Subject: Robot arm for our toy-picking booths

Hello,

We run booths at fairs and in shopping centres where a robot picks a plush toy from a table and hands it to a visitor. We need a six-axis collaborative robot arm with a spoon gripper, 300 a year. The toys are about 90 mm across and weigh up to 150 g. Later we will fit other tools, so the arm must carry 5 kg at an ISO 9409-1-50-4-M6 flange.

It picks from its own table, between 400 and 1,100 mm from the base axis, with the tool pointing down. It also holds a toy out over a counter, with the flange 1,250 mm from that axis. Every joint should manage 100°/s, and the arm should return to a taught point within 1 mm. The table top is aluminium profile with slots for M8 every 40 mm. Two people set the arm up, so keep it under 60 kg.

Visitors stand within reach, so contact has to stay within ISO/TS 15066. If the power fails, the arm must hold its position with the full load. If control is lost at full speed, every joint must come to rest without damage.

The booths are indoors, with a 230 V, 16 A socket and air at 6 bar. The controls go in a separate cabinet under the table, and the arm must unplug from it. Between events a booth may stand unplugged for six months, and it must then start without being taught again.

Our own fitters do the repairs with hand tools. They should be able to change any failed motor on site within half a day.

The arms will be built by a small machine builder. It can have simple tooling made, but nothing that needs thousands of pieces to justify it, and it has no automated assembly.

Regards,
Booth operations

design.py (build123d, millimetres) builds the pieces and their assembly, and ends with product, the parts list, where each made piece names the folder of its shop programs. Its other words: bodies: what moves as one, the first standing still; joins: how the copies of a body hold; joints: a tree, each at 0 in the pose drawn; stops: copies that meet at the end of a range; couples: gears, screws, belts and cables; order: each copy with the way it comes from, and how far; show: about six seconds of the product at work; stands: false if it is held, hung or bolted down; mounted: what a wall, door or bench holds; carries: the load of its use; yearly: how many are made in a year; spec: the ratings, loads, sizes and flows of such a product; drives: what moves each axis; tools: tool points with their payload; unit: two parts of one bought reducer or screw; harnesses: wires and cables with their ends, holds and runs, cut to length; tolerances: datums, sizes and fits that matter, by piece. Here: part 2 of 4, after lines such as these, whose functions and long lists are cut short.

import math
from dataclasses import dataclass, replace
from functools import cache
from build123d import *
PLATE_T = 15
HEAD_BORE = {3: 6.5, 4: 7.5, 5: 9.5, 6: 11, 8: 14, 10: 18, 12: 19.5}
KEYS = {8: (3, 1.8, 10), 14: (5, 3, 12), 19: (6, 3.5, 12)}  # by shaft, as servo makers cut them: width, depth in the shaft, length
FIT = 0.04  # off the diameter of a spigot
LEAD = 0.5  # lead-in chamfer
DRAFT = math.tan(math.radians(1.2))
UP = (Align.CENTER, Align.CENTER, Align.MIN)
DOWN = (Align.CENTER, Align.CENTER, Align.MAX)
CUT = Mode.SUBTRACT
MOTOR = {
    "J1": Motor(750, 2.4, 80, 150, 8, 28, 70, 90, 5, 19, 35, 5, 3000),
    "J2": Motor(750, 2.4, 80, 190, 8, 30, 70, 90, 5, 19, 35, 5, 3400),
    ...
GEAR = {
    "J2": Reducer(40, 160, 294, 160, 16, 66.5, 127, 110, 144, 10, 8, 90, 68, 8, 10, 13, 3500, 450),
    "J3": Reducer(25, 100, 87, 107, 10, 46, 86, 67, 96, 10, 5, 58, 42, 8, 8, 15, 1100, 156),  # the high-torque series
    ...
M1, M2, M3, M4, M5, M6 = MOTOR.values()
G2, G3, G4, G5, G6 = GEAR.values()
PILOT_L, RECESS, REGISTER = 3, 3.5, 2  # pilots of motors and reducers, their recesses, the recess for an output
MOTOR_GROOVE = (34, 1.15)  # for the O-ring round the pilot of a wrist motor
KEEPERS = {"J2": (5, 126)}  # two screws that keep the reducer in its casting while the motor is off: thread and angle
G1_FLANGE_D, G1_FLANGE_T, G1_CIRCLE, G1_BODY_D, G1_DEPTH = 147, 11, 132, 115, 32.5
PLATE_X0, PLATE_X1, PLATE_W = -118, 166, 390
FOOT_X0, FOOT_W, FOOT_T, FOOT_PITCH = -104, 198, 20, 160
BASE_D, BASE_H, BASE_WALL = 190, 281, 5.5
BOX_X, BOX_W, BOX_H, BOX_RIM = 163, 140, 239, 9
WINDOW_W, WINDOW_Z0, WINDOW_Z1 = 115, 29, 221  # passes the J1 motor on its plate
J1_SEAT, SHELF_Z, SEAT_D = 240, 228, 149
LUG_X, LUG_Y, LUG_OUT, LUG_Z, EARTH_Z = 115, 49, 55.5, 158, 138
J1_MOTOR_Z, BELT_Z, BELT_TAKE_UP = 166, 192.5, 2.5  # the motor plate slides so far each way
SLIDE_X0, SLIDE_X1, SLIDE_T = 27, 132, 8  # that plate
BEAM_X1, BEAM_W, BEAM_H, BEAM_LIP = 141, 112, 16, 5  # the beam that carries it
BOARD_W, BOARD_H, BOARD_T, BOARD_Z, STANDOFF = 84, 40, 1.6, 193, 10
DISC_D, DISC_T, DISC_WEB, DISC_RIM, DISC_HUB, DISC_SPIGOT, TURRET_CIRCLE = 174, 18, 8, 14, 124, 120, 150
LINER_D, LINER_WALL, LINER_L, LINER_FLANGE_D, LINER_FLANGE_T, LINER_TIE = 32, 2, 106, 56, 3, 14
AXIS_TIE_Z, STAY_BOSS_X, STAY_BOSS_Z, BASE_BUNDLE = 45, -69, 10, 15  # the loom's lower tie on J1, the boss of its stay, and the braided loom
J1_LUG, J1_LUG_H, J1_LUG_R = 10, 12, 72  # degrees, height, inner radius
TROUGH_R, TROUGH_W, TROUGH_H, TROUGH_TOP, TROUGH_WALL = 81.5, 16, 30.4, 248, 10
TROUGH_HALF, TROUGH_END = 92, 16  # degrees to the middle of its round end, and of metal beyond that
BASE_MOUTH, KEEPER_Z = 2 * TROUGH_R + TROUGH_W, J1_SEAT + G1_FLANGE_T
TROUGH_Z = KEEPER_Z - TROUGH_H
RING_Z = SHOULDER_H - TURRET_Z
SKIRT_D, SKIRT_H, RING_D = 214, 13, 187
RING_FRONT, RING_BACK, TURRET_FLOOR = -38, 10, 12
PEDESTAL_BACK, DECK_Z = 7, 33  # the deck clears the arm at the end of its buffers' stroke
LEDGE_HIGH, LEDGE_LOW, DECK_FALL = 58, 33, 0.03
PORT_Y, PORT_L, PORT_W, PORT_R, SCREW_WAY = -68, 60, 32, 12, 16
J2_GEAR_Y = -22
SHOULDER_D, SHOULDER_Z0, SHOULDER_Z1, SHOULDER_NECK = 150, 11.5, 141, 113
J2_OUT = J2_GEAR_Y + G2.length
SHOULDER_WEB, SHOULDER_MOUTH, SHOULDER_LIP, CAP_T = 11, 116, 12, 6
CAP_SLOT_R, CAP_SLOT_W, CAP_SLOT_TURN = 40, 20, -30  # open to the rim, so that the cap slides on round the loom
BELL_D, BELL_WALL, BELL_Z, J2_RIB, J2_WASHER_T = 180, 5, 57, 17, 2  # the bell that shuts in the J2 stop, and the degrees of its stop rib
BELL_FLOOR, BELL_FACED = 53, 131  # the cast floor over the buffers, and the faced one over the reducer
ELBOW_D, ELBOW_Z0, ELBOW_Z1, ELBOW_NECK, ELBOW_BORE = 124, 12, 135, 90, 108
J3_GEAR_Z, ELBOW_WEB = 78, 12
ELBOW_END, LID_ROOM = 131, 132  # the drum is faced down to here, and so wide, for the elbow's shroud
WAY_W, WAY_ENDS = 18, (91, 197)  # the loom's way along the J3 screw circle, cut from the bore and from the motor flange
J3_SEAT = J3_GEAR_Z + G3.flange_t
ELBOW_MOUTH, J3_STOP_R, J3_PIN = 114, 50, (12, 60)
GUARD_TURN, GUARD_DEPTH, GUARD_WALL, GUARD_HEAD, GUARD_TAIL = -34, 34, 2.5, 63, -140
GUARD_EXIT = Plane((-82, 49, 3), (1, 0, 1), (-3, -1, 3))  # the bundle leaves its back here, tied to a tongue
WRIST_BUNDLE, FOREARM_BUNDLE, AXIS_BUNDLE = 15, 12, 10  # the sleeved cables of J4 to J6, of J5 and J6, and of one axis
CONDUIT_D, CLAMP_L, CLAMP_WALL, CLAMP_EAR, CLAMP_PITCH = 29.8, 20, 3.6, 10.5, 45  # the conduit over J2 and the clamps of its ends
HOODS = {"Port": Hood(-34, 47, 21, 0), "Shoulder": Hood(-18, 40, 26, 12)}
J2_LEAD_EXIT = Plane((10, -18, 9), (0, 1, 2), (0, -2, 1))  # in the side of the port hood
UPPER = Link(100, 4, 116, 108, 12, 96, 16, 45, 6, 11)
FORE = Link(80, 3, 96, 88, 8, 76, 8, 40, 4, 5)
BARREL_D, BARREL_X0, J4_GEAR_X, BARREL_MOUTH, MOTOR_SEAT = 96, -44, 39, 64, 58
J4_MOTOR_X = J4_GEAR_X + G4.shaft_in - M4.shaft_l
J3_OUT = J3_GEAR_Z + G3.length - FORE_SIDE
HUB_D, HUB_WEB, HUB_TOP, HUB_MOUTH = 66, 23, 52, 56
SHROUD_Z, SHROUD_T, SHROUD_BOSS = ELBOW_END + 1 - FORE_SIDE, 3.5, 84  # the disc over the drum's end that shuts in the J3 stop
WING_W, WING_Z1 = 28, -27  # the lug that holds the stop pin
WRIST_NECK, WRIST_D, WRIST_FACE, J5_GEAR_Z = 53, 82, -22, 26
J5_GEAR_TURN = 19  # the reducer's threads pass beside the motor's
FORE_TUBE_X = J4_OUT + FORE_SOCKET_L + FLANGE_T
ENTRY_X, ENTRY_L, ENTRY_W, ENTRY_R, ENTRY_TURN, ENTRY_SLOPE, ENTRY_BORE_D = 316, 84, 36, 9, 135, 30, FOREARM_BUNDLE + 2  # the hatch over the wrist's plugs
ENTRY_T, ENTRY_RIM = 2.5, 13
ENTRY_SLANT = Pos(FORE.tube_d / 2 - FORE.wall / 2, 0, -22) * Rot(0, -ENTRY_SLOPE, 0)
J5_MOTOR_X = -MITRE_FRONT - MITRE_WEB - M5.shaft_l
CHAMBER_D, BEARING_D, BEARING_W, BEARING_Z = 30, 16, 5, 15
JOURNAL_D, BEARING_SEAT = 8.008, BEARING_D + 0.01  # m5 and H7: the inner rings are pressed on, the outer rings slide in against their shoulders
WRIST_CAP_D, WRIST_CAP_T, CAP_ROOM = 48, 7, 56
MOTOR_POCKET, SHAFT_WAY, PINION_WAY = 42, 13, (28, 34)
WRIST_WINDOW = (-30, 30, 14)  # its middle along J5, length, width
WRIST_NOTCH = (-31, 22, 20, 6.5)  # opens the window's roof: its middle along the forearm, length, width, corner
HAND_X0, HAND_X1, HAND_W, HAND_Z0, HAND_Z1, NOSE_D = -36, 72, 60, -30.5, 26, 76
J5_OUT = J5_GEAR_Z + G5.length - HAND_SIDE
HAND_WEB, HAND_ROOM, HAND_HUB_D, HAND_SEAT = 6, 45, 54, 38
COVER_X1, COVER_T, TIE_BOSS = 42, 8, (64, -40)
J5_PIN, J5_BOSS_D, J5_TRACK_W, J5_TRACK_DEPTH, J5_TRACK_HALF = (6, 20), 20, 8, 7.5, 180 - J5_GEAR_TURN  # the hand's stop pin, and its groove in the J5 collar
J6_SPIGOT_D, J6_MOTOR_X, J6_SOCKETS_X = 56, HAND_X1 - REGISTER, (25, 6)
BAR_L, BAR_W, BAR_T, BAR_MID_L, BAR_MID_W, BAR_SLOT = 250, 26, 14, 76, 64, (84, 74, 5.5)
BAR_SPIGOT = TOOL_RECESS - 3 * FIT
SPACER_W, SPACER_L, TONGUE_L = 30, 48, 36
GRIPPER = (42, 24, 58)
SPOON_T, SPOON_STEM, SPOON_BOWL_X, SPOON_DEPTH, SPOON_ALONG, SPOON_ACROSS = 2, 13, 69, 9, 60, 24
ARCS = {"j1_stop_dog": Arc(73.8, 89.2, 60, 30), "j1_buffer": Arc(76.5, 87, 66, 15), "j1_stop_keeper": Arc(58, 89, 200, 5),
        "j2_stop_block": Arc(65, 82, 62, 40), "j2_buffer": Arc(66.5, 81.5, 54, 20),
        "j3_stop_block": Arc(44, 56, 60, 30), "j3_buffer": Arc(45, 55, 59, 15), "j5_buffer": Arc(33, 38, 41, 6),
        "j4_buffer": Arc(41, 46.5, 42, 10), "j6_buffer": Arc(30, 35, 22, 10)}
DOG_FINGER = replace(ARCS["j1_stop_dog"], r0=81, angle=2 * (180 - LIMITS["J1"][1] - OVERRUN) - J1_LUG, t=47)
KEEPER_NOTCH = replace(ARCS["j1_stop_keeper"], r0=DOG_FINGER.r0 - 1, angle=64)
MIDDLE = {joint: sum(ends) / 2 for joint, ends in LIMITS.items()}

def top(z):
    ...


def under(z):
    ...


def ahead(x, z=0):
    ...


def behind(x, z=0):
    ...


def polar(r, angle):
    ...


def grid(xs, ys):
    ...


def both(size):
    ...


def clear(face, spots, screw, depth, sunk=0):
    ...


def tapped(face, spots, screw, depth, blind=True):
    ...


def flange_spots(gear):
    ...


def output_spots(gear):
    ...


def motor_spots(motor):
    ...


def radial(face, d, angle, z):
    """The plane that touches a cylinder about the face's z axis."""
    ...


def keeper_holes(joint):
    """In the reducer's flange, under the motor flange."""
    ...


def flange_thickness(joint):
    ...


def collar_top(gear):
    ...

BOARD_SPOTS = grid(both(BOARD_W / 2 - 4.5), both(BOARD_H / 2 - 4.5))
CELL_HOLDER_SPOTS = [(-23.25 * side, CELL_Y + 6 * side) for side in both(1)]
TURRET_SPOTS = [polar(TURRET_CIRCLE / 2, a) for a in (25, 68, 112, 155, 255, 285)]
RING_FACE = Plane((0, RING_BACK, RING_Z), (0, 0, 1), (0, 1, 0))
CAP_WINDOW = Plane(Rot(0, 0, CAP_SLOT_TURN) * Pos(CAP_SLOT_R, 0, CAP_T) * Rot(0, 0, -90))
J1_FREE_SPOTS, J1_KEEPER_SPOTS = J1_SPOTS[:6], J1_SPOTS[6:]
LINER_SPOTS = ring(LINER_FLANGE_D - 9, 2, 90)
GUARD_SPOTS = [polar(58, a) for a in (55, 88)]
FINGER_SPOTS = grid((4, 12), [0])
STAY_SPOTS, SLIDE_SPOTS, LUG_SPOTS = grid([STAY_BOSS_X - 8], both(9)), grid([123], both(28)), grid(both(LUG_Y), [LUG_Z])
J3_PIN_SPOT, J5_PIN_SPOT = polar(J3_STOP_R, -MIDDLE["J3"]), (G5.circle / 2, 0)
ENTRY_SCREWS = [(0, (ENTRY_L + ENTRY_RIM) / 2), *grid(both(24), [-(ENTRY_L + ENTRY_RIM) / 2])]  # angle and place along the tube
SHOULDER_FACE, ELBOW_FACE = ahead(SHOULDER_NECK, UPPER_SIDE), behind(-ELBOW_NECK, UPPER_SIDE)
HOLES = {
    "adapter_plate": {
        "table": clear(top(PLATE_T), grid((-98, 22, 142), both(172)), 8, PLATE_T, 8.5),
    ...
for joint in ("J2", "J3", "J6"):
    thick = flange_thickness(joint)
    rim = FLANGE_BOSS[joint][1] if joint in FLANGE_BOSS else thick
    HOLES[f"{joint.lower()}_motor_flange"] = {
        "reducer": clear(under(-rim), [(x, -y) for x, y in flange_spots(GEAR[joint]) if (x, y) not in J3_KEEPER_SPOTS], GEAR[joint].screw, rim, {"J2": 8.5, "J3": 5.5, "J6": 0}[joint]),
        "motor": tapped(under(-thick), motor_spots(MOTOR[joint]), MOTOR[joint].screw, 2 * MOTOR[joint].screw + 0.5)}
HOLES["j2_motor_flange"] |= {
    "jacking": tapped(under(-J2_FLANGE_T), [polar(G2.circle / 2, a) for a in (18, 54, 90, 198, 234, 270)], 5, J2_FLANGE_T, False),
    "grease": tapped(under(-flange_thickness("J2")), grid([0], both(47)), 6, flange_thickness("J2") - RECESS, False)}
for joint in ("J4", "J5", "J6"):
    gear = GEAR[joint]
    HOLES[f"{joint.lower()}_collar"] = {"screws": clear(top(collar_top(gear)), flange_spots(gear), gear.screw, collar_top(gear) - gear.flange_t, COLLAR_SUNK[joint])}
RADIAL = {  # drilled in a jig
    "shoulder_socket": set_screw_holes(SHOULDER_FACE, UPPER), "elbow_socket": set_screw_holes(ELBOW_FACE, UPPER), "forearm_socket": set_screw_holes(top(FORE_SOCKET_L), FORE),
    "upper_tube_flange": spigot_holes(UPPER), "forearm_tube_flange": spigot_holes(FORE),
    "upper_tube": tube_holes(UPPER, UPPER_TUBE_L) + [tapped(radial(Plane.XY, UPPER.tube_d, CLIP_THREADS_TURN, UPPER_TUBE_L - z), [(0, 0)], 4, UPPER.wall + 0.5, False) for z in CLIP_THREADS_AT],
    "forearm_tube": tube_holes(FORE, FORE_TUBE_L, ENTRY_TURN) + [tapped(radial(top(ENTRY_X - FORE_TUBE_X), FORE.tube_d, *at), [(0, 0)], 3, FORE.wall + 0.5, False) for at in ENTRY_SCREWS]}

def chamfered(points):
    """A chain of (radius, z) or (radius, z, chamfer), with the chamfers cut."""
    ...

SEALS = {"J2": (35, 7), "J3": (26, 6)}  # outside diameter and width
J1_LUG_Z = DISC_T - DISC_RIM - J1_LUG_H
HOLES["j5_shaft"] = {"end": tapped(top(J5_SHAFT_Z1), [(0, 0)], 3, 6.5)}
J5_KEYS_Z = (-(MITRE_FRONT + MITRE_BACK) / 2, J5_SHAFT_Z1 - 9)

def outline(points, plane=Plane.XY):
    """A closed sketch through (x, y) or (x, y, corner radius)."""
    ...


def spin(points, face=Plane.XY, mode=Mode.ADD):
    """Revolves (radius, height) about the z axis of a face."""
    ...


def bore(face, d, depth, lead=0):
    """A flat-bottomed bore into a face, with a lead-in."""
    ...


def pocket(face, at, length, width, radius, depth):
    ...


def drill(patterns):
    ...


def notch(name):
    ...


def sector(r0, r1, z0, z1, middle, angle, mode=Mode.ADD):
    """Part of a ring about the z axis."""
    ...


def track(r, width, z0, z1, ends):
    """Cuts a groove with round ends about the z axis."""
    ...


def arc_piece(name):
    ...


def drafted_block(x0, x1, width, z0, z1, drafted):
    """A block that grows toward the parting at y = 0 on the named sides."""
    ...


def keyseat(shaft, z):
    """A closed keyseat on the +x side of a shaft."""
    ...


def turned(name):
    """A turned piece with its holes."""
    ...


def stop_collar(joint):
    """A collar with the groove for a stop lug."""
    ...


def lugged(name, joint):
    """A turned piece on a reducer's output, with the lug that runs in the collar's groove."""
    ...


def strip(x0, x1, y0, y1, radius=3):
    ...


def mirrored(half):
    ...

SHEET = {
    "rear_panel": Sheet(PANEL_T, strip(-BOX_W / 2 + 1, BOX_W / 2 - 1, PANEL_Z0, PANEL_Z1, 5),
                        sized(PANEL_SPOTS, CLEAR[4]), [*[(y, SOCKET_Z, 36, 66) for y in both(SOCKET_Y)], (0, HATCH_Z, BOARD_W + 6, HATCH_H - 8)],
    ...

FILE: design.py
def sheet_piece(name):
    sheet = SHEET[name]
    t = sheet.t
    with BuildSketch() as flat:
        add(outline(sheet.edge))
        for x, y, d in [*sheet.holes, *sheet.threads]:
            with Locations((x, y)):
                Circle(d / 2, mode=CUT)
        for x, y, length, width in sheet.windows:
            with Locations((x, y)):
                RectangleRounded(length, width, 1, mode=CUT)
    with BuildPart() as piece:
        if sheet.bent:
            lying = split(flat.sketch, Plane.YZ.offset(2 * t), Keep.TOP, mode=Mode.PRIVATE)
            rising = split(flat.sketch, Plane.YZ.offset(-2 * t), Keep.BOTTOM, mode=Mode.PRIVATE)
            root = lying.edges().sort_by(Axis.X)[0]
            extrude(lying, t, dir=(0, 0, 1))
            with Locations(Pos(2 * t, root.center().Y, 2 * t) * Rot(90, 0, 180)):  # the bend, inside radius t
                for radius, mode in ((2 * t, Mode.ADD), (t, CUT)):
                    Cylinder(radius, root.length, 90, align=(Align.MIN, Align.MIN, Align.CENTER), mode=mode)
            extrude(rising.rotate(Axis.Y, 90), t, dir=(1, 0, 0))
        else:
            extrude(flat.sketch, t, dir=(0, 0, 1))
        if name in HOLES:
            drill(HOLES[name].values())
    return piece.part


# ---------------------------------------------------------------- castings: the skin, the cored room, then the cuts. All part at y = 0.
def base_skin():
    with BuildPart() as foot:
        add(drafted_block(FOOT_X0, BOX_X, FOOT_W, 0, FOOT_T, ("x0", "z1")))
        fillet([e for e in foot.edges().filter_by(Axis.Z) if e.center().X < 0 and abs(e.center().Y) > 1], 10)
        fillet([e for e in foot.edges() if e.center().Z > FOOT_T - 1 and abs(e.center().Y) > 1 and e.center().X < BOX_X - 1], 1.5)
    with BuildPart() as box:
        add(drafted_block(0, BOX_X, BOX_W, 0, BOX_H, ("z1",)))
        fillet([e for e in box.edges().filter_by(Axis.X) if e.center().Z > 1 and abs(e.center().Y) > 1], 7)
    with BuildPart() as skin:
        Cylinder(BASE_D / 2, BASE_H, align=UP, rotation=(0, 0, 180))
        add(box.part)
        fillet([e for e in skin.edges(Select.NEW) if e.center().Z > 1], 5)
        add(foot.part)
        fillet([e for e in skin.edges(Select.NEW) if FOOT_T - 1 < e.center().Z < FOOT_T + 3 and e.center().X < BOX_X - 1], 2)
    return skin.part


def base_room(stock=0):
    r, half, mouth, inner = BASE_D / 2 - BASE_WALL, BOX_W / 2 - BASE_WALL, BASE_MOUTH / 2 - 2.5, TROUGH_R - TROUGH_W / 2
    with BuildPart() as room:
        with BuildSketch() as plan:
            Circle(r)
            with Locations(((BOX_X - BOX_RIM - 4) / 2, 0)):
                RectangleRounded(BOX_X - BOX_RIM - 4, 2 * half, 5)
            fillet([v for v in plan.vertices() if 20 < v.X < r], 10)
        extrude(amount=SHELF_Z)
        fillet(room.edges().group_by(Axis.Z)[-1], 4)
        for side in both(1):  # lugs for the motor beam and the earth bar
            lug = [(LUG_X - 20, half + 1), (LUG_X - 14, half - 5, 4), (LUG_X - 14, 42, 2), (LUG_X + stock, 42), (LUG_X + stock, LUG_OUT), (LUG_X - 3, LUG_OUT), (LUG_X - 3, half + 1)]
            extrude(outline([(x, side * y, *r) for x, y, *r in lug], top(EARTH_Z - 9)), LUG_Z - EARTH_Z + 18, dir=(0, 0, 1), mode=CUT)
        extrude(outline(strip(-r - 9, STAY_BOSS_X, -17, 17, 4), top(STAY_BOSS_Z)), FOOT_T - STAY_BOSS_Z, dir=(0, 0, 1), mode=CUT)  # boss of the cable stay
        spin([(0, SHELF_Z), (G1_BODY_D / 2 - stock, SHELF_Z), (G1_BODY_D / 2 - stock, J1_SEAT + 2.5), (mouth, J1_SEAT + 2.5), (mouth, BASE_H), (0, BASE_H)])
        sector(G1_BODY_D / 2 + 3.5, r + 3, TROUGH_Z - TROUGH_WALL, SHELF_Z + 1, 180, 2 * (TROUGH_HALF + TROUGH_END), CUT)  # trough of the J1 stop, and its two ends
        sector(inner + 2.5, mouth, TROUGH_Z + 2.5, J1_SEAT + 6, 180, 2 * TROUGH_HALF)
        for middle in both(TROUGH_HALF + TROUGH_END / 2):
            sector(SEAT_D / 2 - 2.5, r + 3, J1_SEAT, TROUGH_TOP, 180 + middle, TROUGH_END, CUT)
        with BuildSketch(ahead(BOX_X, (WINDOW_Z0 + WINDOW_Z1) / 2)):
            RectangleRounded(WINDOW_W, WINDOW_Z1 - WINDOW_Z0, 8)
        extrude(amount=-BOX_RIM - 6)
    return room.part


def make_base():
    with BuildPart() as base:
        add(base_skin())
        add(base_room(), mode=CUT)
        bore(top(BASE_H), BASE_MOUTH, BASE_H - TROUGH_TOP)
        bore(top(TROUGH_TOP), SEAT_D, TROUGH_TOP - J1_SEAT)
        track(TROUGH_R, TROUGH_W, TROUGH_Z, TROUGH_TOP, [180 + end for end in both(TROUGH_HALF)])
        bore(top(J1_SEAT), G1_BODY_D, 2, LEAD)
        drill(HOLES["base"].values())
        notch("base")
    return base.part


def turret_skin():
    r, edge = RING_D / 2, SKIRT_D / 2
    with BuildPart() as pedestal:
        spin([(0, 0), (edge - 2, 0), (r - 1.5, RING_Z), (0, RING_Z)])
        ledge = [(-edge, 0), (edge, 0), (edge, DECK_Z - DECK_FALL * (edge - RING_BACK)), (PEDESTAL_BACK, DECK_Z + DECK_FALL * (RING_BACK - PEDESTAL_BACK), 6), (PEDESTAL_BACK, RING_Z),
                 (RING_FRONT, RING_Z), (RING_FRONT, LEDGE_HIGH, 22), (-edge, LEDGE_LOW)]
        extrude(outline(ledge, Plane.YZ), edge, both=True, mode=Mode.INTERSECT)
        fillet([e for e in pedestal.faces().filter_by(GeomType.CONE).edges() if 1 < e.center().Z < RING_Z - 1 and abs(e.center().Y) > 1], 4)
    with BuildPart() as skin:
        spin([(0, 2.5), (r - DRAFT * (RING_BACK + 2.5), 2.5, 3), (r, -RING_BACK), (r + DRAFT * RING_FRONT, RING_FRONT - RING_BACK, 5), (0, RING_FRONT - RING_BACK)], RING_FACE.rotated((0, 180, 0)))
        add(pedestal.part)
        spin([(0, 0), (edge, 0), (edge, SKIRT_H, 3), (edge - 8, SKIRT_H + 5), (0, SKIRT_H + 5)])
    return skin.part


def turret_room(stock=0):
    edge, mouth = SKIRT_D / 2, DISC_SPIGOT / 2 - stock
    with BuildPart() as room:
        spin([(0, 0), (mouth, 0), (mouth, TURRET_FLOOR + 2), (edge - 10, TURRET_FLOOR + 2, 4), (edge - 14, 55), (0, 55)])
        ceiling = [(-edge, 0), (edge, 0), (edge, DECK_Z - 9), (0, DECK_Z - 6, 8), (-2, 50, 6), (RING_FRONT - 4, 50, 10), (-edge, 26.5)]
        extrude(outline(ceiling, Plane.YZ), edge, both=True, mode=Mode.INTERSECT)
        fillet([e for e in room.faces().filter_by(GeomType.CONE).edges() if e.bounding_box().min.Z > 22], 3)
        with BuildSketch(Plane((0, PORT_Y, 22))):  # cable port
            RectangleRounded(PORT_L, PORT_W, PORT_R)
        extrude(amount=40)
    return room.part


def ring_bore(stock=0):
    """The stepped bore of the shoulder ring, from its rear face."""
    seat = J2_GEAR_Y + G2.flange_t - RING_BACK - stock
    small, large = G2.body_d / 2 - stock, G2.flange_d / 2 + 0.5 - stock
    return [(0, stock), (small, stock), (small, seat), (large, seat, *[stock] * (stock > 0)), (large, -70), (0, -70)]


def make_turret():
    with BuildPart() as turret:
        add(turret_skin())
        add(turret_room(), mode=CUT)
        bore(RING_FACE.offset(3), RING_D + 2, 3)  # the ring's back is faced
        spin(ring_bore(), RING_FACE, CUT)
        bore(under(0), DISC_SPIGOT, 2, LEAD)
        for x, y in TURRET_SPOTS:  # ways down to the screws
            bore(Plane((x, y, DECK_Z + 1)), SCREW_WAY, DECK_Z + 1 - TURRET_FLOOR)
        drill(HOLES["turret"].values())
        notch("turret")
    return turret.part


def socket_skin(d, z0, z1, face, rim=()):
    """A drum and the neck that takes the upper tube."""
    with BuildPart() as skin:
        spin([(0, z0), (d / 2, z0, *rim), (d / 2, z1), (0, z1)], Plane((0, 0, 0), -face.z_dir, (0, 0, 1)))
        with Locations(face.location * Rot(0, 0, 90)):
            Cylinder(UPPER.flange_d / 2, abs(face.origin.X), align=DOWN)
        fillet(skin.edges(Select.NEW), 3)
    return skin.part


def shoulder_skin():
    with BuildPart() as skin:
        add(socket_skin(SHOULDER_D, SHOULDER_Z0, SHOULDER_Z1, SHOULDER_FACE))
        spin([(0, SHOULDER_Z0), (BELL_D / 2, SHOULDER_Z0), (BELL_D / 2, BELL_Z, 6), (SHOULDER_D / 2 - 5, BELL_Z + 6), (0, BELL_Z + 6)], Plane.XY.rotated((0, 0, 180)))  # bell
    return skin.part


def neck_room(face, depth, z0, z1):
    """The cored neck; past depth it goes on into the drum between z0 and z1 only."""
    r, length = UPPER.pilot_d / 2 - 2.5, abs(face.origin.X)
    with BuildPart() as room:
        spin([(0, 0), (r, 0), (r, -UPPER.pilot_l - 2), (r + 4, -UPPER.pilot_l - 6), (r + 4, -length), (0, -length)], face)
        with Locations((0, 0, z0)):
            Box(2 * (length - depth), 200, 200, align=DOWN, mode=CUT)
        with Locations((0, 0, z1)):
            Box(2 * (length - depth), 200, 200, align=UP, mode=CUT)
    return room.part


def shoulder_room(stock=0):
    r, floor, mouth = SHOULDER_D / 2 - 6, J2_OUT + SHOULDER_WEB, SHOULDER_MOUTH / 2 - stock
    with BuildPart() as room:
        spin([(0, floor + stock), (45, floor + stock), *[(45, floor)] * (stock > 0), (49, floor - 2), (54, floor - 2, 3), (57, BELL_FLOOR + 9, 3), (r, BELL_FLOOR + 9, 4),
              (r, SHOULDER_Z1 - SHOULDER_LIP, 4), (mouth, SHOULDER_Z1 - SHOULDER_LIP), (mouth, SHOULDER_Z1), (0, SHOULDER_Z1)], Plane.XY.rotated((0, 0, 180)))
        add(neck_room(SHOULDER_FACE, SHOULDER_NECK - BELL_D / 2, BELL_FLOOR + 13, SHOULDER_Z1))
    return room.part


def shoulder_skirt_room():
    """Round the body of the J2 reducer, with the rib that meets the buffers; its cast faces stand 3 mm from all that passes them."""
    r, hub, floor = BELL_D / 2 - BELL_WALL, ARCS["j2_stop_block"].r0 - 3, J2_OUT - REGISTER - 2.5
    with BuildPart() as room:
        spin([(0, SHOULDER_Z0), (r, SHOULDER_Z0), (r, BELL_FLOOR, 3), (hub, BELL_FLOOR, 3), (hub, floor), (0, floor)], Plane.XY.rotated((0, 0, 180)))
        sector(G2.body_d / 2 + 3, r + 1, SHOULDER_Z0 + 1.5, BELL_FLOOR + 1, -MIDDLE["J2"], J2_RIB, CUT)
    return room.part


def make_shoulder_socket():
    with BuildPart() as socket:
        add(shoulder_skin())
        add(shoulder_room(), mode=CUT)
        add(shoulder_skirt_room(), mode=CUT)
        bore(under(J2_OUT - REGISTER - 3), BELL_FACED, 3)
        bore(under(J2_OUT - REGISTER), G2.out_d, REGISTER, LEAD)
        bore(SHOULDER_FACE, UPPER.pilot_d, UPPER.pilot_l + 0.5, LEAD)
        drill([*HOLES["shoulder_socket"].values(), *RADIAL["shoulder_socket"]])
        notch("shoulder_socket")
    return socket.part


def elbow_socket_skin():
    with BuildPart() as skin:
        add(socket_skin(ELBOW_D, ELBOW_Z0, ELBOW_Z1 + 4, ELBOW_FACE, [1.5]))
        split(bisect_by=under(ELBOW_Z1))  # the neck's blend runs out in the drum's end
    return skin.part


def elbow_socket_room(stock=0):
    r, web, back = ELBOW_BORE / 2 - stock, G3.body_d / 2 - stock, J3_SEAT + ELBOW_WEB + stock
    mouth, corner = ELBOW_MOUTH / 2 - stock, [stock] * (stock > 0)
    with BuildPart() as room:
        spin([(0, ELBOW_Z0), (r, ELBOW_Z0), (r, J3_SEAT - stock, *corner), (web, J3_SEAT - stock), (web, back), (mouth, back, *corner), (mouth, ELBOW_Z1), (0, ELBOW_Z1)])
        add(neck_room(ELBOW_FACE, 27, ELBOW_Z0, J3_GEAR_Z - 4))
    return room.part


def make_elbow_socket():
    with BuildPart() as socket:
        add(elbow_socket_skin())
        add(elbow_socket_room(), mode=CUT)
        bore(under(J3_SEAT), G3.body_d, 2, LEAD)
        bore(top(ELBOW_Z1), LID_ROOM, ELBOW_Z1 - ELBOW_END)
        track(G3.circle / 2, WAY_W, ELBOW_Z0, J3_GEAR_Z - flange_thickness("J3"), WAY_ENDS)
        bore(ELBOW_FACE, UPPER.pilot_d, UPPER.pilot_l + 0.5, LEAD)
        drill([*HOLES["elbow_socket"].values(), *RADIAL["elbow_socket"]])
        notch("elbow_socket")
    return socket.part


def elbow_housing_skin(stock=0):
    face, r = J3_OUT - REGISTER, ELBOW_D / 2
    with BuildPart() as wing:
        with BuildSketch(Plane.ZX):
            with Locations(((SHROUD_Z + WING_Z1) / 2 + 1, J3_PIN_SPOT[0])):
                RectangleRounded(WING_Z1 - SHROUD_Z, WING_W + DRAFT * ELBOW_D, 2.5)
        extrude(amount=r + 1, taper=math.degrees(math.atan(DRAFT)))
    with BuildPart() as shroud:  # thickest at the parting
        eaves = SHROUD_Z + SHROUD_T
        extrude(outline([(-r - 1, SHROUD_Z), (r + 1, SHROUD_Z), (r + 1, eaves), (0, eaves + 1.5), (-r - 1, eaves)], Plane.YZ), r + 1, both=True)
        add(wing.part)
        spin([(0, face), (r, face), (r, 0), (0, 0)], mode=Mode.INTERSECT)
        with Locations((0, 0, face)):
            Cylinder(SHROUD_BOSS / 2 + stock, SHROUD_Z - face, align=UP)
    with BuildPart() as skin:
        spin([(0, BARREL_X0), (BARREL_D / 2, BARREL_X0, 3), (BARREL_D / 2, J4_GEAR_X), (0, J4_GEAR_X)], ahead(0))
        with Locations((0, 0, HUB_TOP)):
            Cylinder(HUB_D / 2, HUB_TOP - face, align=DOWN)
        fillet([e for e in skin.edges(Select.NEW) if e.center().Z > 0], 2.5)
        add(shroud.part)
    return skin.part


def elbow_housing_room(stock=0):
    r, mouth, wall = BARREL_D / 2 - 6, BARREL_MOUTH / 2, J4_MOTOR_X - 2.5
    with BuildPart() as room:
        spin([(0, BARREL_X0), (mouth, BARREL_X0), (mouth, BARREL_X0 + 12), (r, BARREL_X0 + 14, 3), (r, wall - 6, 3), (mouth, wall), (0, wall)], ahead(0))
        with Locations((0, 0, HUB_TOP)):
            Cylinder(HUB_MOUTH / 2 - stock, HUB_TOP, align=DOWN)
        with Locations((0, 0, J3_OUT + HUB_WEB + 2.5)):
            Box(200, 200, 50, align=DOWN, mode=CUT)
    return room.part


def make_elbow_housing():
    with BuildPart() as housing:
        add(elbow_housing_skin())
        add(elbow_housing_room(), mode=CUT)
        bore(top(HUB_TOP), HUB_MOUTH, HUB_TOP - J3_OUT - HUB_WEB, LEAD)
        bore(under(J3_OUT - REGISTER), G3.out_d, REGISTER, LEAD)
        bore(behind(J4_MOTOR_X - 3), MOTOR_SEAT, 3)
        bore(ahead(J4_GEAR_X), G4.pilot_d, RECESS, LEAD)
        bore(ahead(J4_GEAR_X), M4.pilot, 14)
        bore(behind(J4_MOTOR_X), *MOTOR_GROOVE)
        drill(HOLES["elbow_housing"].values())
        notch("elbow_housing")
    return housing.part


def wrist_skin():
    r = WRIST_D / 2
    with BuildPart() as skin:
        spin([(0, WRIST_FACE), (r - 8, WRIST_FACE, 8), (r, 8, 40), (r, J5_GEAR_Z), (0, J5_GEAR_Z)])
        spin([(0, 0), (FORE.flange_d / 2, 0), (FORE.flange_d / 2, -20, 5), (15, -32), (0, -32)], behind(-WRIST_NECK))
    return skin.part


def make_wrist_housing():
    neck = behind(-WRIST_NECK)
    with BuildPart() as housing:
        add(wrist_skin())
        bore(top(J5_GEAR_Z + 25), WRIST_D + 2, 25)  # room for the reducer's collar
        bore(top(J5_GEAR_Z), G5.pilot_d, RECESS, LEAD)
        bore(top(J5_GEAR_Z), SHAFT_WAY, 12)
        bore(under(WRIST_FACE - 26), CAP_ROOM, 26)
        bore(under(WRIST_FACE), CHAMBER_D, BEARING_Z - WRIST_FACE, LEAD)  # gear chamber
        bore(under(BEARING_Z), BEARING_SEAT, BEARING_W, 0.3)
        bore(neck, FORE.pilot_d, FORE.pilot_l + 0.5, LEAD)
        pocket(neck, (0, 0), MOTOR_POCKET, MOTOR_POCKET, 4.5, WRIST_NECK + J5_MOTOR_X)
        bore(behind(J5_MOTOR_X), *MOTOR_GROOVE)
        bore(behind(J5_MOTOR_X), M5.pilot, RECESS)
        bore(behind(J5_MOTOR_X), *PINION_WAY)
        pocket(neck, (0, WRIST_WINDOW[0]), *WRIST_WINDOW[1:], 6, 30)  # the J6 cables come out here
        pocket(under(-FORE.flange_d / 2), (WRIST_NOTCH[0], 0), *WRIST_NOTCH[1:], FORE.flange_d / 2 + WRIST_WINDOW[0])
        drill(HOLES["wrist_housing"].values())
    return housing.part


def hand_skin():
    with BuildPart() as skin:
        add(drafted_block(HAND_X0, HAND_X1 - 12, HAND_W, HAND_Z0, HAND_Z1, ("x0", "z0")))
        fillet([e for e in skin.edges() if abs(e.center().Y) > HAND_W / 2 - 1 and e.center().Z < HAND_Z1 - 1 and e.center().X < 20], 8)
        eaves = HAND_Z1 - DRAFT * HAND_W
        extrude(outline([(-HAND_W, eaves), (0, HAND_Z1), (HAND_W, eaves), (0, HAND_Z1 + 9)], Plane.YZ.offset(COVER_X1)), 20, dir=(1, 0, 0), mode=CUT)  # draft beyond the cover
        spin([(0, HAND_X1), (NOSE_D / 2, HAND_X1), (NOSE_D / 2, HAND_X1 - 14, 4), (24, COVER_X1 + 2), (0, COVER_X1 + 2)], ahead(0))
        spin([(0, -60), (60, -60), (60, 10), (NOSE_D / 2 + 2, HAND_X1 - 18), (NOSE_D / 2, HAND_X1 - 12), (NOSE_D / 2, HAND_X1), (0, HAND_X1)], ahead(0), Mode.INTERSECT)
        with Locations((0, 0, J5_OUT - REGISTER)):
            Cylinder(HAND_HUB_D / 2, 10, align=UP)
            with Locations(J5_PIN_SPOT):
                Cylinder(J5_BOSS_D / 2, 10, align=UP)
        with Locations((TIE_BOSS[0], 0, TIE_BOSS[1])):
            Cylinder(5, 8, align=UP)
    return skin.part


def hand_room():
    floor = J5_OUT + HAND_WEB + 2
    with BuildPart() as room:
        extrude(outline(strip(HAND_X0 + 5, COVER_X1 - 4, *both(HAND_ROOM / 2), 4), top(floor)), HAND_Z1 - floor, dir=(0, 0, 1))
        fillet(room.edges().group_by(Axis.Z)[0], 3)
        with BuildSketch(ahead(HAND_X1)):
            RectangleRounded(HAND_ROOM - 1, HAND_ROOM - 1, 5)
        extrude(amount=-HAND_X1 + 15)
        extrude(outline(strip(J6_SOCKETS_X[1] - 9, J6_SOCKETS_X[0] + 12, -13, 13, 5), Plane.XZ), HAND_W / 2, dir=(0, 1, 0))  # way for the motor's plugs
    return room.part


def make_hand():
    with BuildPart() as hand:
        add(hand_skin())
        add(hand_room(), mode=CUT)
        bore(under(J5_OUT - REGISTER), G5.out_d, REGISTER, LEAD)
        bore(top(J5_OUT + HAND_WEB + 3), HAND_SEAT, 3)  # seat of the screws
        bore(ahead(HAND_X1), J6_SPIGOT_D, REGISTER + 0.5, LEAD)
        drill(HOLES["hand"].values())
        notch("hand")
    return hand.part


# ---------------------------------------------------------------- other made pieces
def make_adapter_plate():
    with BuildPart() as plate:
        extrude(outline(strip(PLATE_X0, PLATE_X1, *both(PLATE_W / 2))), PLATE_T, dir=(0, 0, 1))
        chamfer(plate.edges().group_by(Axis.Z)[-1], LEAD)
        drill(HOLES["adapter_plate"].values())
    return plate.part


def tube(d, wall, length):
    with BuildPart() as piece:
        Cylinder(d / 2, length, align=UP)
        Hole(d / 2 - wall)
    return piece.part


def make_cable_tube():
    """Lines the hollow shaft of J1 and turns with the turret; the loom is tied to its tongue."""
    r, way, lip, root = LINER_D / 2, LINER_D / 2 - LINER_WALL, LINER_WALL / 2 - 0.1, LINER_TIE - 7
    with BuildPart() as liner:
        spin([(way, -LINER_L, lip), (r, -LINER_L, lip), (r, 0), (LINER_FLANGE_D / 2, 0), (LINER_FLANGE_D / 2, LINER_FLANGE_T), (way, LINER_FLANGE_T, 2)])
        extrude(outline([(-r - 8, 1), (1 - r, 1), (-BASE_BUNDLE / 2, root), (-BASE_BUNDLE / 2, root + 4), (-r, root + 4)], Plane.XZ), 6, both=True)
        tie_tongue(Rot(0, 0, 180), BASE_BUNDLE / 2, root, LINER_TIE + 6)
        drill([clear(top(LINER_FLANGE_T), LINER_SPOTS, 4, LINER_FLANGE_T)])
    return liner.part


def make_upper_tube():
    return turned("upper_tube")


def make_forearm_tube():
    with BuildPart() as piece:
        add(turned("forearm_tube"))
        pocket(ahead(FORE.tube_d / 2), (0, ENTRY_X - FORE_TUBE_X), ENTRY_W, ENTRY_L, ENTRY_R, 3 * FORE.wall)
    return piece.part


def make_j5_shaft():
    with BuildPart() as shaft:
        add(turned("j5_shaft"))
        for z in J5_KEYS_Z:
            keyseat(8, z)
    return shaft.part


def tie_tongue(frame, r, root, tip):
    """Lies on the +x side of a bundle that runs along z; a barb keeps the tie on."""
    barb = math.copysign(2.5, root - tip)
    extrude(frame * outline([(r, root), (r + 4, root), (r + 4, tip + barb), (r + 5.5, tip + barb), (r + 5.5, tip), (r + 1, tip), (r, tip + barb)], Plane.XZ), 6, both=True)


def guard_body(wall):
    """The guard's outside, or with a wall the room in it. Its back lies on z = 0, J3 is the z axis."""
    tail = GUARD_TAIL + wall
    with BuildPart() as body:
        plan = [(tail, 36.5 + wall), (GUARD_HEAD + 21 - wall, 36.5 + wall, 18 - wall), (GUARD_HEAD + 21 - wall, 74 - wall, 18 - wall), (-10, 74 - wall, 900), (tail, 63 - wall)]
        extrude(outline(plan, top(-wall)), GUARD_DEPTH - 2 * wall, dir=(0, 0, -1))
        fillet([e for group in body.edges().group_by(Axis.Z)[::2] for e in group if e.center().X > tail + 1], 12 - wall)
    return body.part


def make_cable_guard():
    with BuildPart() as guard:
        add(guard_body(0))
        add(guard_body(GUARD_WALL), mode=CUT)
        with Locations(*GUARD_SPOTS):  # screw wells
            Cylinder(5.5, GUARD_DEPTH - 1.5, align=DOWN)
        pocket(top(0), (-38, 40), 62, 32, 6, 24)  # the bundle enters here
        pocket(top(0), (GUARD_EXIT.origin.X + 12, GUARD_EXIT.origin.Y + 2), 40, WRIST_BUNDLE + 4, 6, 10)  # open along its back, so that it goes on over the bundle
        tie_tongue(GUARD_EXIT.location * Rot(0, 0, 180), WRIST_BUNDLE / 2, -4, 27)
        drill([GUARD_HOLES])
    return guard.part


GUARD_HOLES = clear(under(-GUARD_DEPTH), [(x, -y) for x, y in GUARD_SPOTS], 4, GUARD_DEPTH, GUARD_DEPTH - 5)
COVER_EDGE = [(HAND_X0, -HAND_W / 2, 8), (COVER_X1, -HAND_W / 2, 3), (COVER_X1, HAND_W / 2, 3), (HAND_X0, HAND_W / 2, 8)]

BAR_EDGE = mirrored([(-BAR_L / 2, -BAR_W / 2, 5), (-BAR_MID_L / 2, -BAR_W / 2, 7), (-BAR_MID_L / 2, -BAR_MID_W / 2, 3),
                     (BAR_MID_L / 2, -BAR_MID_W / 2, 3), (BAR_MID_L / 2, -BAR_W / 2, 7), (BAR_L / 2, -BAR_W / 2, 5)])


def make_hand_cover():
    with BuildPart() as cover:
        extrude(outline(COVER_EDGE), COVER_T, dir=(0, 0, 1))
        chamfer(cover.edges().group_by(Axis.Z)[-1], 1)
        drill(HOLES["hand_cover"].values())
    return cover.part


def make_tool_bar():
    with BuildPart() as bar:
        with BuildSketch():
            add(outline(BAR_EDGE))
            with Locations(*grid(both(BAR_SLOT[0]), [0])):
                SlotOverall(*BAR_SLOT[1:], mode=CUT)
        extrude(amount=BAR_T, dir=(0, 0, 1))
        Cylinder(BAR_SPIGOT / 2, PILOT_L, align=DOWN)
        chamfer(bar.edges().group_by(Axis.Z)[0], LEAD)
        drill(HOLES["tool_bar"].values())
    return bar.part


def make_gripper_spacer():
    with BuildPart() as spacer:
        near, far = GRIPPER[1] / 2, SPACER_W - GRIPPER[1] / 2  # the gripper stands on z = 0, against a tongue
        extrude(outline([(-near, -SPACER_L), (far, -SPACER_L), (far, TONGUE_L), (near, TONGUE_L), (near, 0), (-near, 0)], Plane.YZ), SPACER_W / 2, both=True)
        drill(HOLES["gripper_spacer"].values())
    return spacer.part


def spoon_form(offset):
    """All that lies on the hollow side of a spoon's face (offset 0) or of its back (offset SPOON_T)."""
    with BuildPart() as form:
        with Locations(Pos(SPOON_BOWL_X, 0, SPOON_DEPTH - SPOON_ALONG) * Rot(90, 0, 0)):
            Torus(SPOON_ALONG - SPOON_ACROSS, SPOON_ACROSS + offset)
        split(bisect_by=top(-3))
        with Locations((50, 0, offset)):
            Box(150, 80, 20 + offset, align=DOWN)
        fillet([e for e in form.edges() if abs(e.center().Z - offset) < 0.01 and e.geom_type != GeomType.LINE], 6 - offset)
    return form.part


SPOON_EDGE = mirrored([(0, -SPOON_STEM / 2, 2), (SPOON_BOWL_X - 35, -SPOON_STEM / 2, 12), (SPOON_BOWL_X - 15, -20.5, 38), (SPOON_BOWL_X + 17, -20.5, 32), (SPOON_BOWL_X + 34, -7.5, 13)])


def make_spoon_finger():
    with BuildPart() as spoon:
        add(spoon_form(SPOON_T))
        extrude(outline(SPOON_EDGE, top(-1)), 20, dir=(0, 0, 1), mode=Mode.INTERSECT)
        add(spoon_form(0), mode=CUT)
        drill([clear(top(SPOON_T), FINGER_SPOTS, 3, SPOON_T)])
    return spoon.part


def make_battery_board():
    with BuildPart() as board:
        Box(BOARD_W, BOARD_H, BOARD_T, align=UP)
        with Locations(*BOARD_SPOTS):
            Hole(1.6)
        with Locations(*CELL_HOLDER_SPOTS):
            Hole(1.3)
    return board.part


DISC_HUB_EDGE = mirrored([(-DISC_HUB / 2, -DISC_HUB / 2, 45), (DISC_HUB / 2, -DISC_HUB / 2, 45), (DISC_HUB / 2, -DISC_HUB / 2 * math.tan(math.radians(J1_LUG / 2)), 8.5), polar(DISC_D / 2 + 1, -J1_LUG / 2)])


def make_j1_output_flange():
    with BuildPart() as flange:
        add(turned("j1_output_flange"))
        with BuildSketch(top(J1_LUG_Z)):  # all but the hub and the stop lug is cut back
            Circle(DISC_D)
            add(outline(DISC_HUB_EDGE), mode=CUT)
        extrude(amount=J1_LUG_H, mode=CUT)
    return flange.part


BEAM_SLOT, BEAM_TOP = (7 + 2 * BELT_TAKE_UP, 7), J1_MOTOR_Z + SLIDE_T + 1


def make_j1_motor_beam():
    """The motor plate is clamped on it through two slots, and drawn toward its lip to tighten the belt."""
    low, lip = J1_MOTOR_Z - BEAM_H, BEAM_X1 - BEAM_LIP
    with BuildPart() as beam:
        extrude(outline([(LUG_X, low), (BEAM_X1, low), (BEAM_X1, BEAM_TOP), (lip, BEAM_TOP), (lip, J1_MOTOR_Z), (LUG_X, J1_MOTOR_Z)], Plane.XZ), BEAM_W / 2, both=True)
        with BuildSketch(top(low)):
            with Locations(*SLIDE_SPOTS):
                SlotOverall(*BEAM_SLOT)
        extrude(amount=BEAM_H, mode=CUT)
        drill(HOLES["j1_motor_beam"].values())
    return beam.part


def make_j2_motor_flange():
    return turned("j2_motor_flange")


def make_j3_motor_flange():
    with BuildPart() as flange:
        add(turned("j3_motor_flange"))
        track(G3.circle / 2, WAY_W, -flange_thickness("J3"), 0, WAY_ENDS)  # it slides in and out past the loom
    return flange.part


def make_j6_motor_flange():
    return turned("j6_motor_flange")


def make_j4_collar():
    return stop_collar("J4")


def make_j5_collar():
    r, high = G5.circle / 2, collar_top(G5)
    with BuildPart() as collar:
        add(turned("j5_collar"))
        track(r, J5_TRACK_W, high - J5_TRACK_DEPTH, high, [end - J5_GEAR_TURN for end in both(J5_TRACK_HALF)])
    return collar.part


def make_j6_collar():
    return stop_collar("J6")


def make_upper_tube_flange():
    return turned("upper_tube_flange")


def make_forearm_tube_flange():
    return turned("forearm_tube_flange")


CAP_SLOT = strip(*both(CAP_SLOT_W / 2), -CAP_SLOT_W / 2, SHOULDER_D / 2 - CAP_SLOT_R + 10, 9)


def make_shoulder_cap():
    with BuildPart() as cap:
        add(turned("shoulder_cap"))
        extrude(outline(CAP_SLOT, CAP_WINDOW), CAP_T + 2, dir=(0, 0, -1), mode=CUT)
    return cap.part


def make_forearm_socket():
    return lugged("forearm_socket", "J4")


def make_wrist_cap():
    return turned("wrist_cap")


def make_tool_flange():
    return lugged("tool_flange", "J6")


def make_rear_panel():
    return sheet_piece("rear_panel")


def make_battery_cover():
    return sheet_piece("battery_cover")


def make_rating_plate():
    return sheet_piece("rating_plate")


def make_j2_stop_block():
    return arc_piece("j2_stop_block")


def make_j3_stop_block():
    return arc_piece("j3_stop_block")


def make_j2_buffer():
    return arc_piece("j2_buffer")


def make_j3_buffer():
    return arc_piece("j3_buffer")


def make_j5_buffer():
    return arc_piece("j5_buffer")


def make_j4_buffer():
    return arc_piece("j4_buffer")


def make_j6_buffer():
    return arc_piece("j6_buffer")


def make_j1_buffer():
    return arc_piece("j1_buffer")


def make_j1_stop_dog():
    with BuildPart() as dog:
        add(arc_piece("j1_stop_dog"))
        sector(DOG_FINGER.r0, DOG_FINGER.r1, 0, DOG_FINGER.t, 0, DOG_FINGER.angle)
    return dog.part


def make_j1_stop_keeper():
    with BuildPart() as keeper:
        add(arc_piece("j1_stop_keeper"))
        sector(KEEPER_NOTCH.r0, KEEPER_NOTCH.r1 + 1, 0, KEEPER_NOTCH.t, 0, KEEPER_NOTCH.angle, CUT)
        drill([clear(top(KEEPER_NOTCH.t), J1_FREE_SPOTS, 5, KEEPER_NOTCH.t)])
    return keeper.part


def make_earth_bar():
    return sheet_piece("earth_bar")


def make_j1_motor_plate():
    return sheet_piece("j1_motor_plate")


def make_shoulder_cable_stay():
    return sheet_piece("shoulder_cable_stay")


def make_base_cable_stay():
    return sheet_piece("base_cable_stay")


def make_elbow_cable_bracket():
    return sheet_piece("elbow_cable_bracket")


def make_wrist_tie_plate():
    return sheet_piece("wrist_tie_plate")


def make_hand_tie_plate():
    return sheet_piece("hand_tie_plate")


def hood_body(hood, wall):
    """A hood's outside, or with a wall the room in it."""
    r, lean, ends = CONDUIT_D / 2 + CLAMP_WALL - wall, math.radians(hood.tilt), (hood.tail + wall, hood.reach + CLAMP_L)
    roof = [(x, hood.high + r / math.cos(lean) + (x - hood.reach) * math.tan(lean)) for x in reversed(ends)]
    with BuildPart() as body:
        extrude(outline([*grid(ends, [-r]), *roof], Plane.XZ), r, both=True)
        fillet(body.edges(), 12 - wall)
        split(bisect_by=top(0))
        split(bisect_by=behind(hood.reach - CLAMP_L * (wall > 0)))
    return body.part


def cradle_block(hood, gap):
    """The cradle before it is bored, or with a gap its room in the hood."""
    r, half, ear = CONDUIT_D / 2 - 0.3 + gap, CLAMP_PITCH / 2 + 4.5 + gap, CLAMP_EAR / 2
    with BuildPart() as block:
        section = mirrored([(0, -half), (ear, -half), (ear, -r), (2 * hood.high, -r)])
        extrude(outline([(y, z) for z, y in section], Plane.YZ.offset(hood.reach)), CLAMP_L + gap, dir=(-1, 0, 0))
        split(bisect_by=Plane(hood.mouth.location * ahead(0 if gap else 6).location))
    return block.part


def clamp_bore(hood):
    """Flared at the mouth; two ribs engage the corrugations."""
    r = CONDUIT_D / 2
    ribs = [p for z in (4 - CLAMP_L, 7 - CLAMP_L) for p in ((r, z - 0.6), (r - 1, z - 0.4), (r - 1, z + 0.4), (r, z + 0.6))]
    spin([(0, -1.5 * CLAMP_L), (r, -1.5 * CLAMP_L), *ribs, (r, -4), (r + 1.5, 0), (r + 1.5, CLAMP_L / 2), (0, CLAMP_L / 2)], hood.mouth, CUT)
    drill([clear(top(2 * hood.high), hood.spots, 4, 2 * hood.high, 2 * hood.high - CLAMP_EAR)])


def conduit_hood(hood):
    """Open underneath: it goes on over the laid loom."""
    with BuildPart() as piece:
        add(hood_body(hood, 0))
        for ears in (strip(hood.reach - CLAMP_L, hood.reach, *both(CLAMP_PITCH / 2 + 4.5)), strip(hood.tail - 11, 0, -6, 6)):
            extrude(outline(ears), CLAMP_EAR, dir=(0, 0, 1))
        add(hood_body(hood, CLAMP_WALL - 1), mode=CUT)
        add(cradle_block(hood, 0.4), mode=CUT)
        clamp_bore(hood)
    return piece.part


def conduit_cradle(hood):
    with BuildPart() as piece:
        add(cradle_block(hood, 0))
        clamp_bore(hood)
    return piece.part


def make_port_hood():
    with BuildPart() as hood:
        add(conduit_hood(HOODS["Port"]))
        with BuildSketch(J2_LEAD_EXIT):  # the J2 cables leave by a notch, tied to a tongue
            with Locations((-10, 0)):
                SlotCenterToCenter(20, AXIS_BUNDLE + 1)
        extrude(amount=9, both=True, mode=CUT)
        tie_tongue(J2_LEAD_EXIT.location, AXIS_BUNDLE / 2 + 0.4, 2, 18)
    return hood.part


def make_shoulder_hood():
    wall, rim = CONDUIT_D / 2 + 1.5, SHOULDER_D / 2 - 2 - CAP_SLOT_R
    with BuildPart() as hood:
        add(conduit_hood(HOODS["Shoulder"]))
        extrude(outline(strip(*both(CAP_SLOT_W / 2 - 0.3), wall, rim, 1), top(3)), CAP_T + 2.7, dir=(0, 0, -1))  # fills the mouth of the cap's slot
    return hood.part


def make_port_cradle():
    with BuildPart() as cradle:
        add(conduit_cradle(HOODS["Port"]))
        extrude(outline([(CONDUIT_D / 2, 0), (CONDUIT_D, 0), (CONDUIT_D, 3.6)], Plane.YZ), HOODS["Port"].reach, both=True, mode=CUT)  # clears the blend of the shoulder ring
    return cradle.part


def make_shoulder_cradle():
    return conduit_cradle(HOODS["Shoulder"])


ENTRY_HOLES = [clear(radial(Plane.XY, FORE.tube_d + 2 * ENTRY_T, *at), [(0, 0)], 3, ENTRY_T + 0.5, 0.3) for at in ENTRY_SCREWS]


def make_cable_entry():
    """The forearm's hatch. Its hood is open underneath and goes on over the bundle, which is tied to its tongue."""
    r, way = FORE.tube_d / 2, ENTRY_BORE_D / 2
    with BuildPart() as entry:
        with BuildSketch(ahead(0)):
            RectangleRounded(ENTRY_W + 12, ENTRY_L + 2 * ENTRY_RIM, 6)
        extrude(amount=r + 2 * ENTRY_T)
        Cylinder(r + ENTRY_T, 2 * ENTRY_L, rotation=(0, 0, 180), mode=Mode.INTERSECT)
        with Locations(ENTRY_SLANT * Pos(-4, 0, 0)):
            Box(ENTRY_BORE_D + 16, ENTRY_BORE_D + 6, 36)
        tie_tongue(ENTRY_SLANT, way, -16, -32)
        Cylinder(r, 2 * ENTRY_L, rotation=(0, 0, 180), mode=CUT)
        with BuildSketch(Plane(ENTRY_SLANT)):
            with Locations((-20, 0)):
                SlotCenterToCenter(40, ENTRY_BORE_D + 0.4)
        extrude(amount=40, both=True, mode=CUT)
        drill(ENTRY_HOLES)
    return entry.part


# ---------------------------------------------------------------- bought units
HEADS = {"ISO4762": {3: (5.5, 3, 2.5), 4: (7, 4, 3), 5: (8.5, 5, 4), 6: (10, 6, 5), 8: (13, 8, 6), 10: (16, 10, 8), 12: (18, 12, 10)},
         "ISO7380": {3: (5.7, 1.65, 2), 4: (7.6, 2.2, 2.5)}, "ISO10642": {3: (6.72, 0, 2)}, "ISO4026": {3: (3, 0, 1.5), 4: (4, 0, 2), 5: (5, 0, 2.5), 6: (6, 0, 3)}}


@cache
def screw(name):
    standard, size = name.split()
    d, length = (float(v) for v in size[1:].split("x"))
    head, high, key = HEADS[standard][d]
    crown = {"ISO4762": [(d / 2, 0), (head / 2, 0), (head / 2, high, 0.1 * d)], "ISO10642": [(d / 2, (d - head) / 2), (head / 2, 0)], "ISO4026": [(d / 2, 0)],
             "ISO7380": [(d / 2, 0), (head / 2, 0), (head / 2, 0.3 * high), (0.42 * head, 0.7 * high), (0.25 * head, high)]}
    with BuildPart() as piece:
        spin(chamfered([(0, -length), (d / 2, -length, 0.1 * d), *crown[standard], (0, high)]))
        with BuildSketch(top(high)):
            RegularPolygon(key / 2, 6, major_radius=False)
        extrude(amount=-0.6 * key, mode=CUT)
    return piece.part


def hexagon(across, high, hole):
    with BuildPart() as piece:
        with BuildSketch():
            RegularPolygon(across / 2, 6, major_radius=False)
            Circle(hole / 2, mode=CUT)
        extrude(amount=high)
    return piece.part


def spun(points):
    with BuildPart() as piece:
        spin(chamfered(points))
    return piece.part


def dowel(d, length):
    return spun([(0, 0), (d / 2, 0, LEAD), (d / 2, length, LEAD), (0, length)])


def sealing_plug(d, rim):
    r = d / 2
    return spun([(0, 0), (r - 1.5, 0), (r - 1.5, -6), (r + 0.45, -6, 1), (r + 0.45, 0), (r + rim, 0), (r + rim, 2, 1), (0, 2)])


def bearing_ring(inner_d, outer_d):
    return spun([(inner_d / 2, 0, 0.2), (outer_d / 2, 0, 0.2), (outer_d / 2, BEARING_W, 0.2), (inner_d / 2, BEARING_W, 0.2)])


def lip_seal(joint):
    (d, width), lip = SEALS[joint], MOTOR[joint].shaft / 2
    rim = d / 2 + 0.1  # the rubber skin is oversize
    return spun([(lip + 1, 0), (rim, 0, LEAD), (rim, width), (d / 2 - 1.5, width), (d / 2 - 1.5, 1.5), (lip + 2.5, 1.5), (lip + 2, width - 1), (lip, width - 1), (lip, width - 2)])


def o_ring_bore(gear):
    return gear.pilot_d + 4


def o_ring(bore_d):
    with BuildPart() as piece:
        Torus(bore_d / 2 + 0.75, 0.75)
    return piece.part


def parallel_key(shaft):
    """Lies in its keyseat when the shaft's axis is z."""
    width, depth, length = KEYS[shaft]
    with BuildPart() as key:
        with BuildSketch(ahead(shaft / 2 - depth)):
            SlotOverall(length, width, rotation=90)
        extrude(amount=width)
    return key.part


def key_z(motor):
    return motor.shaft_l - 2 - KEYS[motor.shaft][2] / 2


SEALED, SMALL_SEALED, INSIDE = ("M12 power 6", "M12 8"), ("M12 power 6", "M8 8"), ("Mini-Fit 2x3", "Micro-Fit 2x4")  # plugs for power and for the encoder
PLUGS = {"J1": INSIDE, "J2": SEALED, "J3": SMALL_SEALED, "J4": SMALL_SEALED, "J5": ("lead", "lead"), "J6": SMALL_SEALED}
MOUTHS = {"M12 power 6": (12, 8), "M12 8": (12, 8), "M8 8": (8, 7), "Mini-Fit 2x3": (14.5, 10.4, 0.5, 9.5), "Micro-Fit 2x4": (13.5, 8, 0.5, 7.5), "lead": (7, 0.5)}


def motor_sockets(joint):
    """The mouths of a motor's power socket and encoder socket."""
    m = MOTOR[joint]
    cap = m.cap / 2 - m.length
    face, spots = {"J1": (ahead(m.side / 2 + 7, cap), [(-11, 0), (11, 0)]), "J2": (under(-m.length).rotated((0, 0, 90)), [(27, -12), (-27, -12)]),
                   "J3": (behind(-m.side / 2 - 3, cap), [(-8, 0), (12, 0)]), "J4": (Plane.ZX.offset(m.side / 2 - 1), [(10 - m.length, 0), (29 - m.length, 0)]),
                   "J5": (under(-m.length), [(9, 0), (-9, 0)]), "J6": (ahead(m.side / 2), [(0, x - J6_MOTOR_X) for x in J6_SOCKETS_X])}[joint]
    return [Plane(face.location * Pos(x, y)) for x, y in spots]


def sockets(joint, boss=0):
    for mouth, kind in zip(motor_sockets(joint), PLUGS[joint]):
        size = MOUTHS[kind]
        if len(size) == 2:
            if boss:
                spin([(0, 0), (size[0] / 2 + 3, 0), (size[0] / 2 + 3, -boss), (0, -boss)], mouth)
            bore(mouth, *size)
            spin([(0, -1), (size[0] / 3, -1), (size[0] / 3, -size[1]), (0, -size[1])], mouth)  # its contact insert
        else:
            with Locations(mouth):
                Box(size[0] + 4, size[1] + 5, boss, align=DOWN)
            pocket(mouth, (0, 0), *size)


def octagon(side, corner):
    a, b = side / 2, side / 2 - corner
    return [(x, y, side / 30) for x, y in ((a, -b), (a, b), (b, a), (-b, a), (-a, b), (-a, -b), (-b, -a), (b, -a))]


def rotor_section(m, gap):
    """Shaft, magnets, brake disc and encoder disc."""
    r, magnets, back = m.shaft / 2 + gap, 0.24 * m.side + gap, m.cap - m.length
    steps = [(back - 9 - gap, back - 7 + gap), (back + 5 - gap, back + 8 + gap), (0.65 * back - gap, -m.flange - 6 + gap)]
    return [(0, back - 11 - gap), (r, back - 11 - gap), *[p for z0, z1 in steps for p in ((r, z0), (magnets, z0), (magnets, z1), (r, z1))]]


def motor_case(joint):
    m = MOTOR[joint]
    corner = m.side - math.sqrt(2) * (m.circle / 2 - HEAD_BORE[m.screw] / 2)
    with BuildPart() as case:
        with BuildSketch():
            RectangleRounded(m.side, m.side, m.side / 12)
        extrude(amount=-m.flange)
        extrude(outline(octagon(m.side - 0.6, corner)), m.length - m.cap, dir=(0, 0, -1))
        with BuildSketch(top(0.7 * (m.cap - m.length))):  # joint between stator and brake
            Rectangle(m.side, m.side)
            add(outline(octagon(m.side - 2, corner)), mode=CUT)
        extrude(amount=1, mode=CUT)
        spin(chamfered([(0, 0), ((m.pilot - FIT) / 2, 0), ((m.pilot - FIT) / 2, PILOT_L, LEAD), (0, PILOT_L)]))
        spin([*rotor_section(m, 0.5)[:-1], (m.shaft / 2 + 0.05, -m.flange - 5.5), (m.shaft / 2 + 0.05, PILOT_L), (0, PILOT_L)], mode=CUT)
        drill([clear(top(0), motor_spots(m), m.screw, m.flange)])
        if joint == "J6":
            sockets(joint)
    return case.part


def motor_encoder(joint):
    m = MOTOR[joint]
    with BuildPart() as cap:
        extrude(outline(octagon(m.side - 2, 0.26 * m.side), top(-m.length)), m.cap, dir=(0, 0, 1))
        chamfer(cap.edges().group_by(Axis.Z)[0], m.side / 40)
        with BuildSketch(under(-m.length)):  # sunk heads of its four screws
            with PolarLocations(0.4 * m.side, 4, 45):
                Circle(m.side / 22)
                Circle(m.side / 28, mode=CUT)
        extrude(amount=-1.5, mode=CUT)
        if joint == "J3":  # the hump over its leads
            with BuildSketch(under(-m.length)):
                with Locations((-12, 0)):
                    RectangleRounded(28, 16, 3)
            extrude(amount=3, taper=15)
            pocket(under(-m.length), (6, 0), 3, 14, 1, 1.5)
        if joint == "J2":  # ribs on its top
            with Locations(ahead(m.side / 2 - 1, m.cap / 2 + 2 - m.length)):
                with GridLocations(4, 0, 9, 1):
                    Box(2, m.cap - 8, 1.5, align=UP)
        spin([*rotor_section(m, 0.5), (0, -m.flange - 5.5)], mode=CUT)
        if joint != "J6":
            sockets(joint, 14 * (joint in ("J1", "J3")))
    return cap.part


def motor_rotor(joint):
    m = MOTOR[joint]
    with BuildPart() as rotor:
        spin(chamfered([*rotor_section(m, 0), (m.shaft / 2, m.shaft_l, LEAD), (0, m.shaft_l)]), Plane.XY.rotated((0, 0, 180)))
        keyseat(m.shaft, key_z(m))
        bore(top(m.shaft_l), m.end_screw, 2.2 * m.end_screw)
    return rotor.part


def gear_sizes(gear):
    """Pitch radius of the teeth, the cup's floor, and the middle and half height of the roller track."""
    floor = gear.length - 1.7 * gear.out_screw - 1.5
    span = gear.length - PILOT_L - floor - 2
    return 1.27 * gear.size, floor, floor + 2 + span / 2, 0.35 * span


def reducer_housing(joint):
    """Circular spline and the outer ring of the crossed roller bearing."""
    gear = GEAR[joint]
    teeth, floor, track, roller = gear_sizes(gear)
    r, body, pilot, hub, groove = gear.flange_d / 2, (gear.body_d - FIT) / 2, (gear.pilot_d - FIT) / 2, gear.out_d / 2 + 0.05, o_ring_bore(gear) / 2
    step = floor + (2 if hub < teeth else 0.4)  # clear of the cup's floor, or of an inner ring that is wider than the cup
    with BuildPart() as housing:
        spin(chamfered([(teeth + 0.1, -PILOT_L), (pilot, -PILOT_L, 0.4), (pilot, 0), (groove - 0.2, 0), (groove - 0.2, 1.2), (groove + 1.9, 1.2), (groove + 1.9, 0),
                        (r, 0, 0.3), (r, gear.flange_t, 0.3), (body, gear.flange_t), (body, collar_top(gear), 0.8), (hub, collar_top(gear)),
                        (hub, track + roller), (hub + roller, track), (hub, track - roller), (hub, step), (teeth + 0.6, step),
                        (teeth + 0.6, gear.flange_t), (teeth + 0.1, gear.flange_t)]))
        drill([clear(top(gear.flange_t), flange_spots(gear), gear.screw, gear.flange_t)])
        if joint in KEEPERS:
            drill([keeper_holes(joint)])
    return housing.part


def reducer_output(gear):
    """Flexspline and the inner ring of the crossed roller bearing."""
    teeth, floor, track, roller = gear_sizes(gear)
    hub = (gear.out_d - FIT) / 2
    with BuildPart() as output:
        spin(chamfered([(0, floor), (teeth - 0.8, floor), (teeth - 0.8, 0), (teeth, 0), (teeth, floor + 1.2, LEAD), (hub, floor + 1.2),
                        (hub, track - roller), (hub + roller, track), (hub, track + roller), (hub, gear.length, LEAD), (0, gear.length)]))
        drill([tapped(top(gear.length), output_spots(gear), gear.out_screw, 1.7 * gear.out_screw, False)])
    return output.part
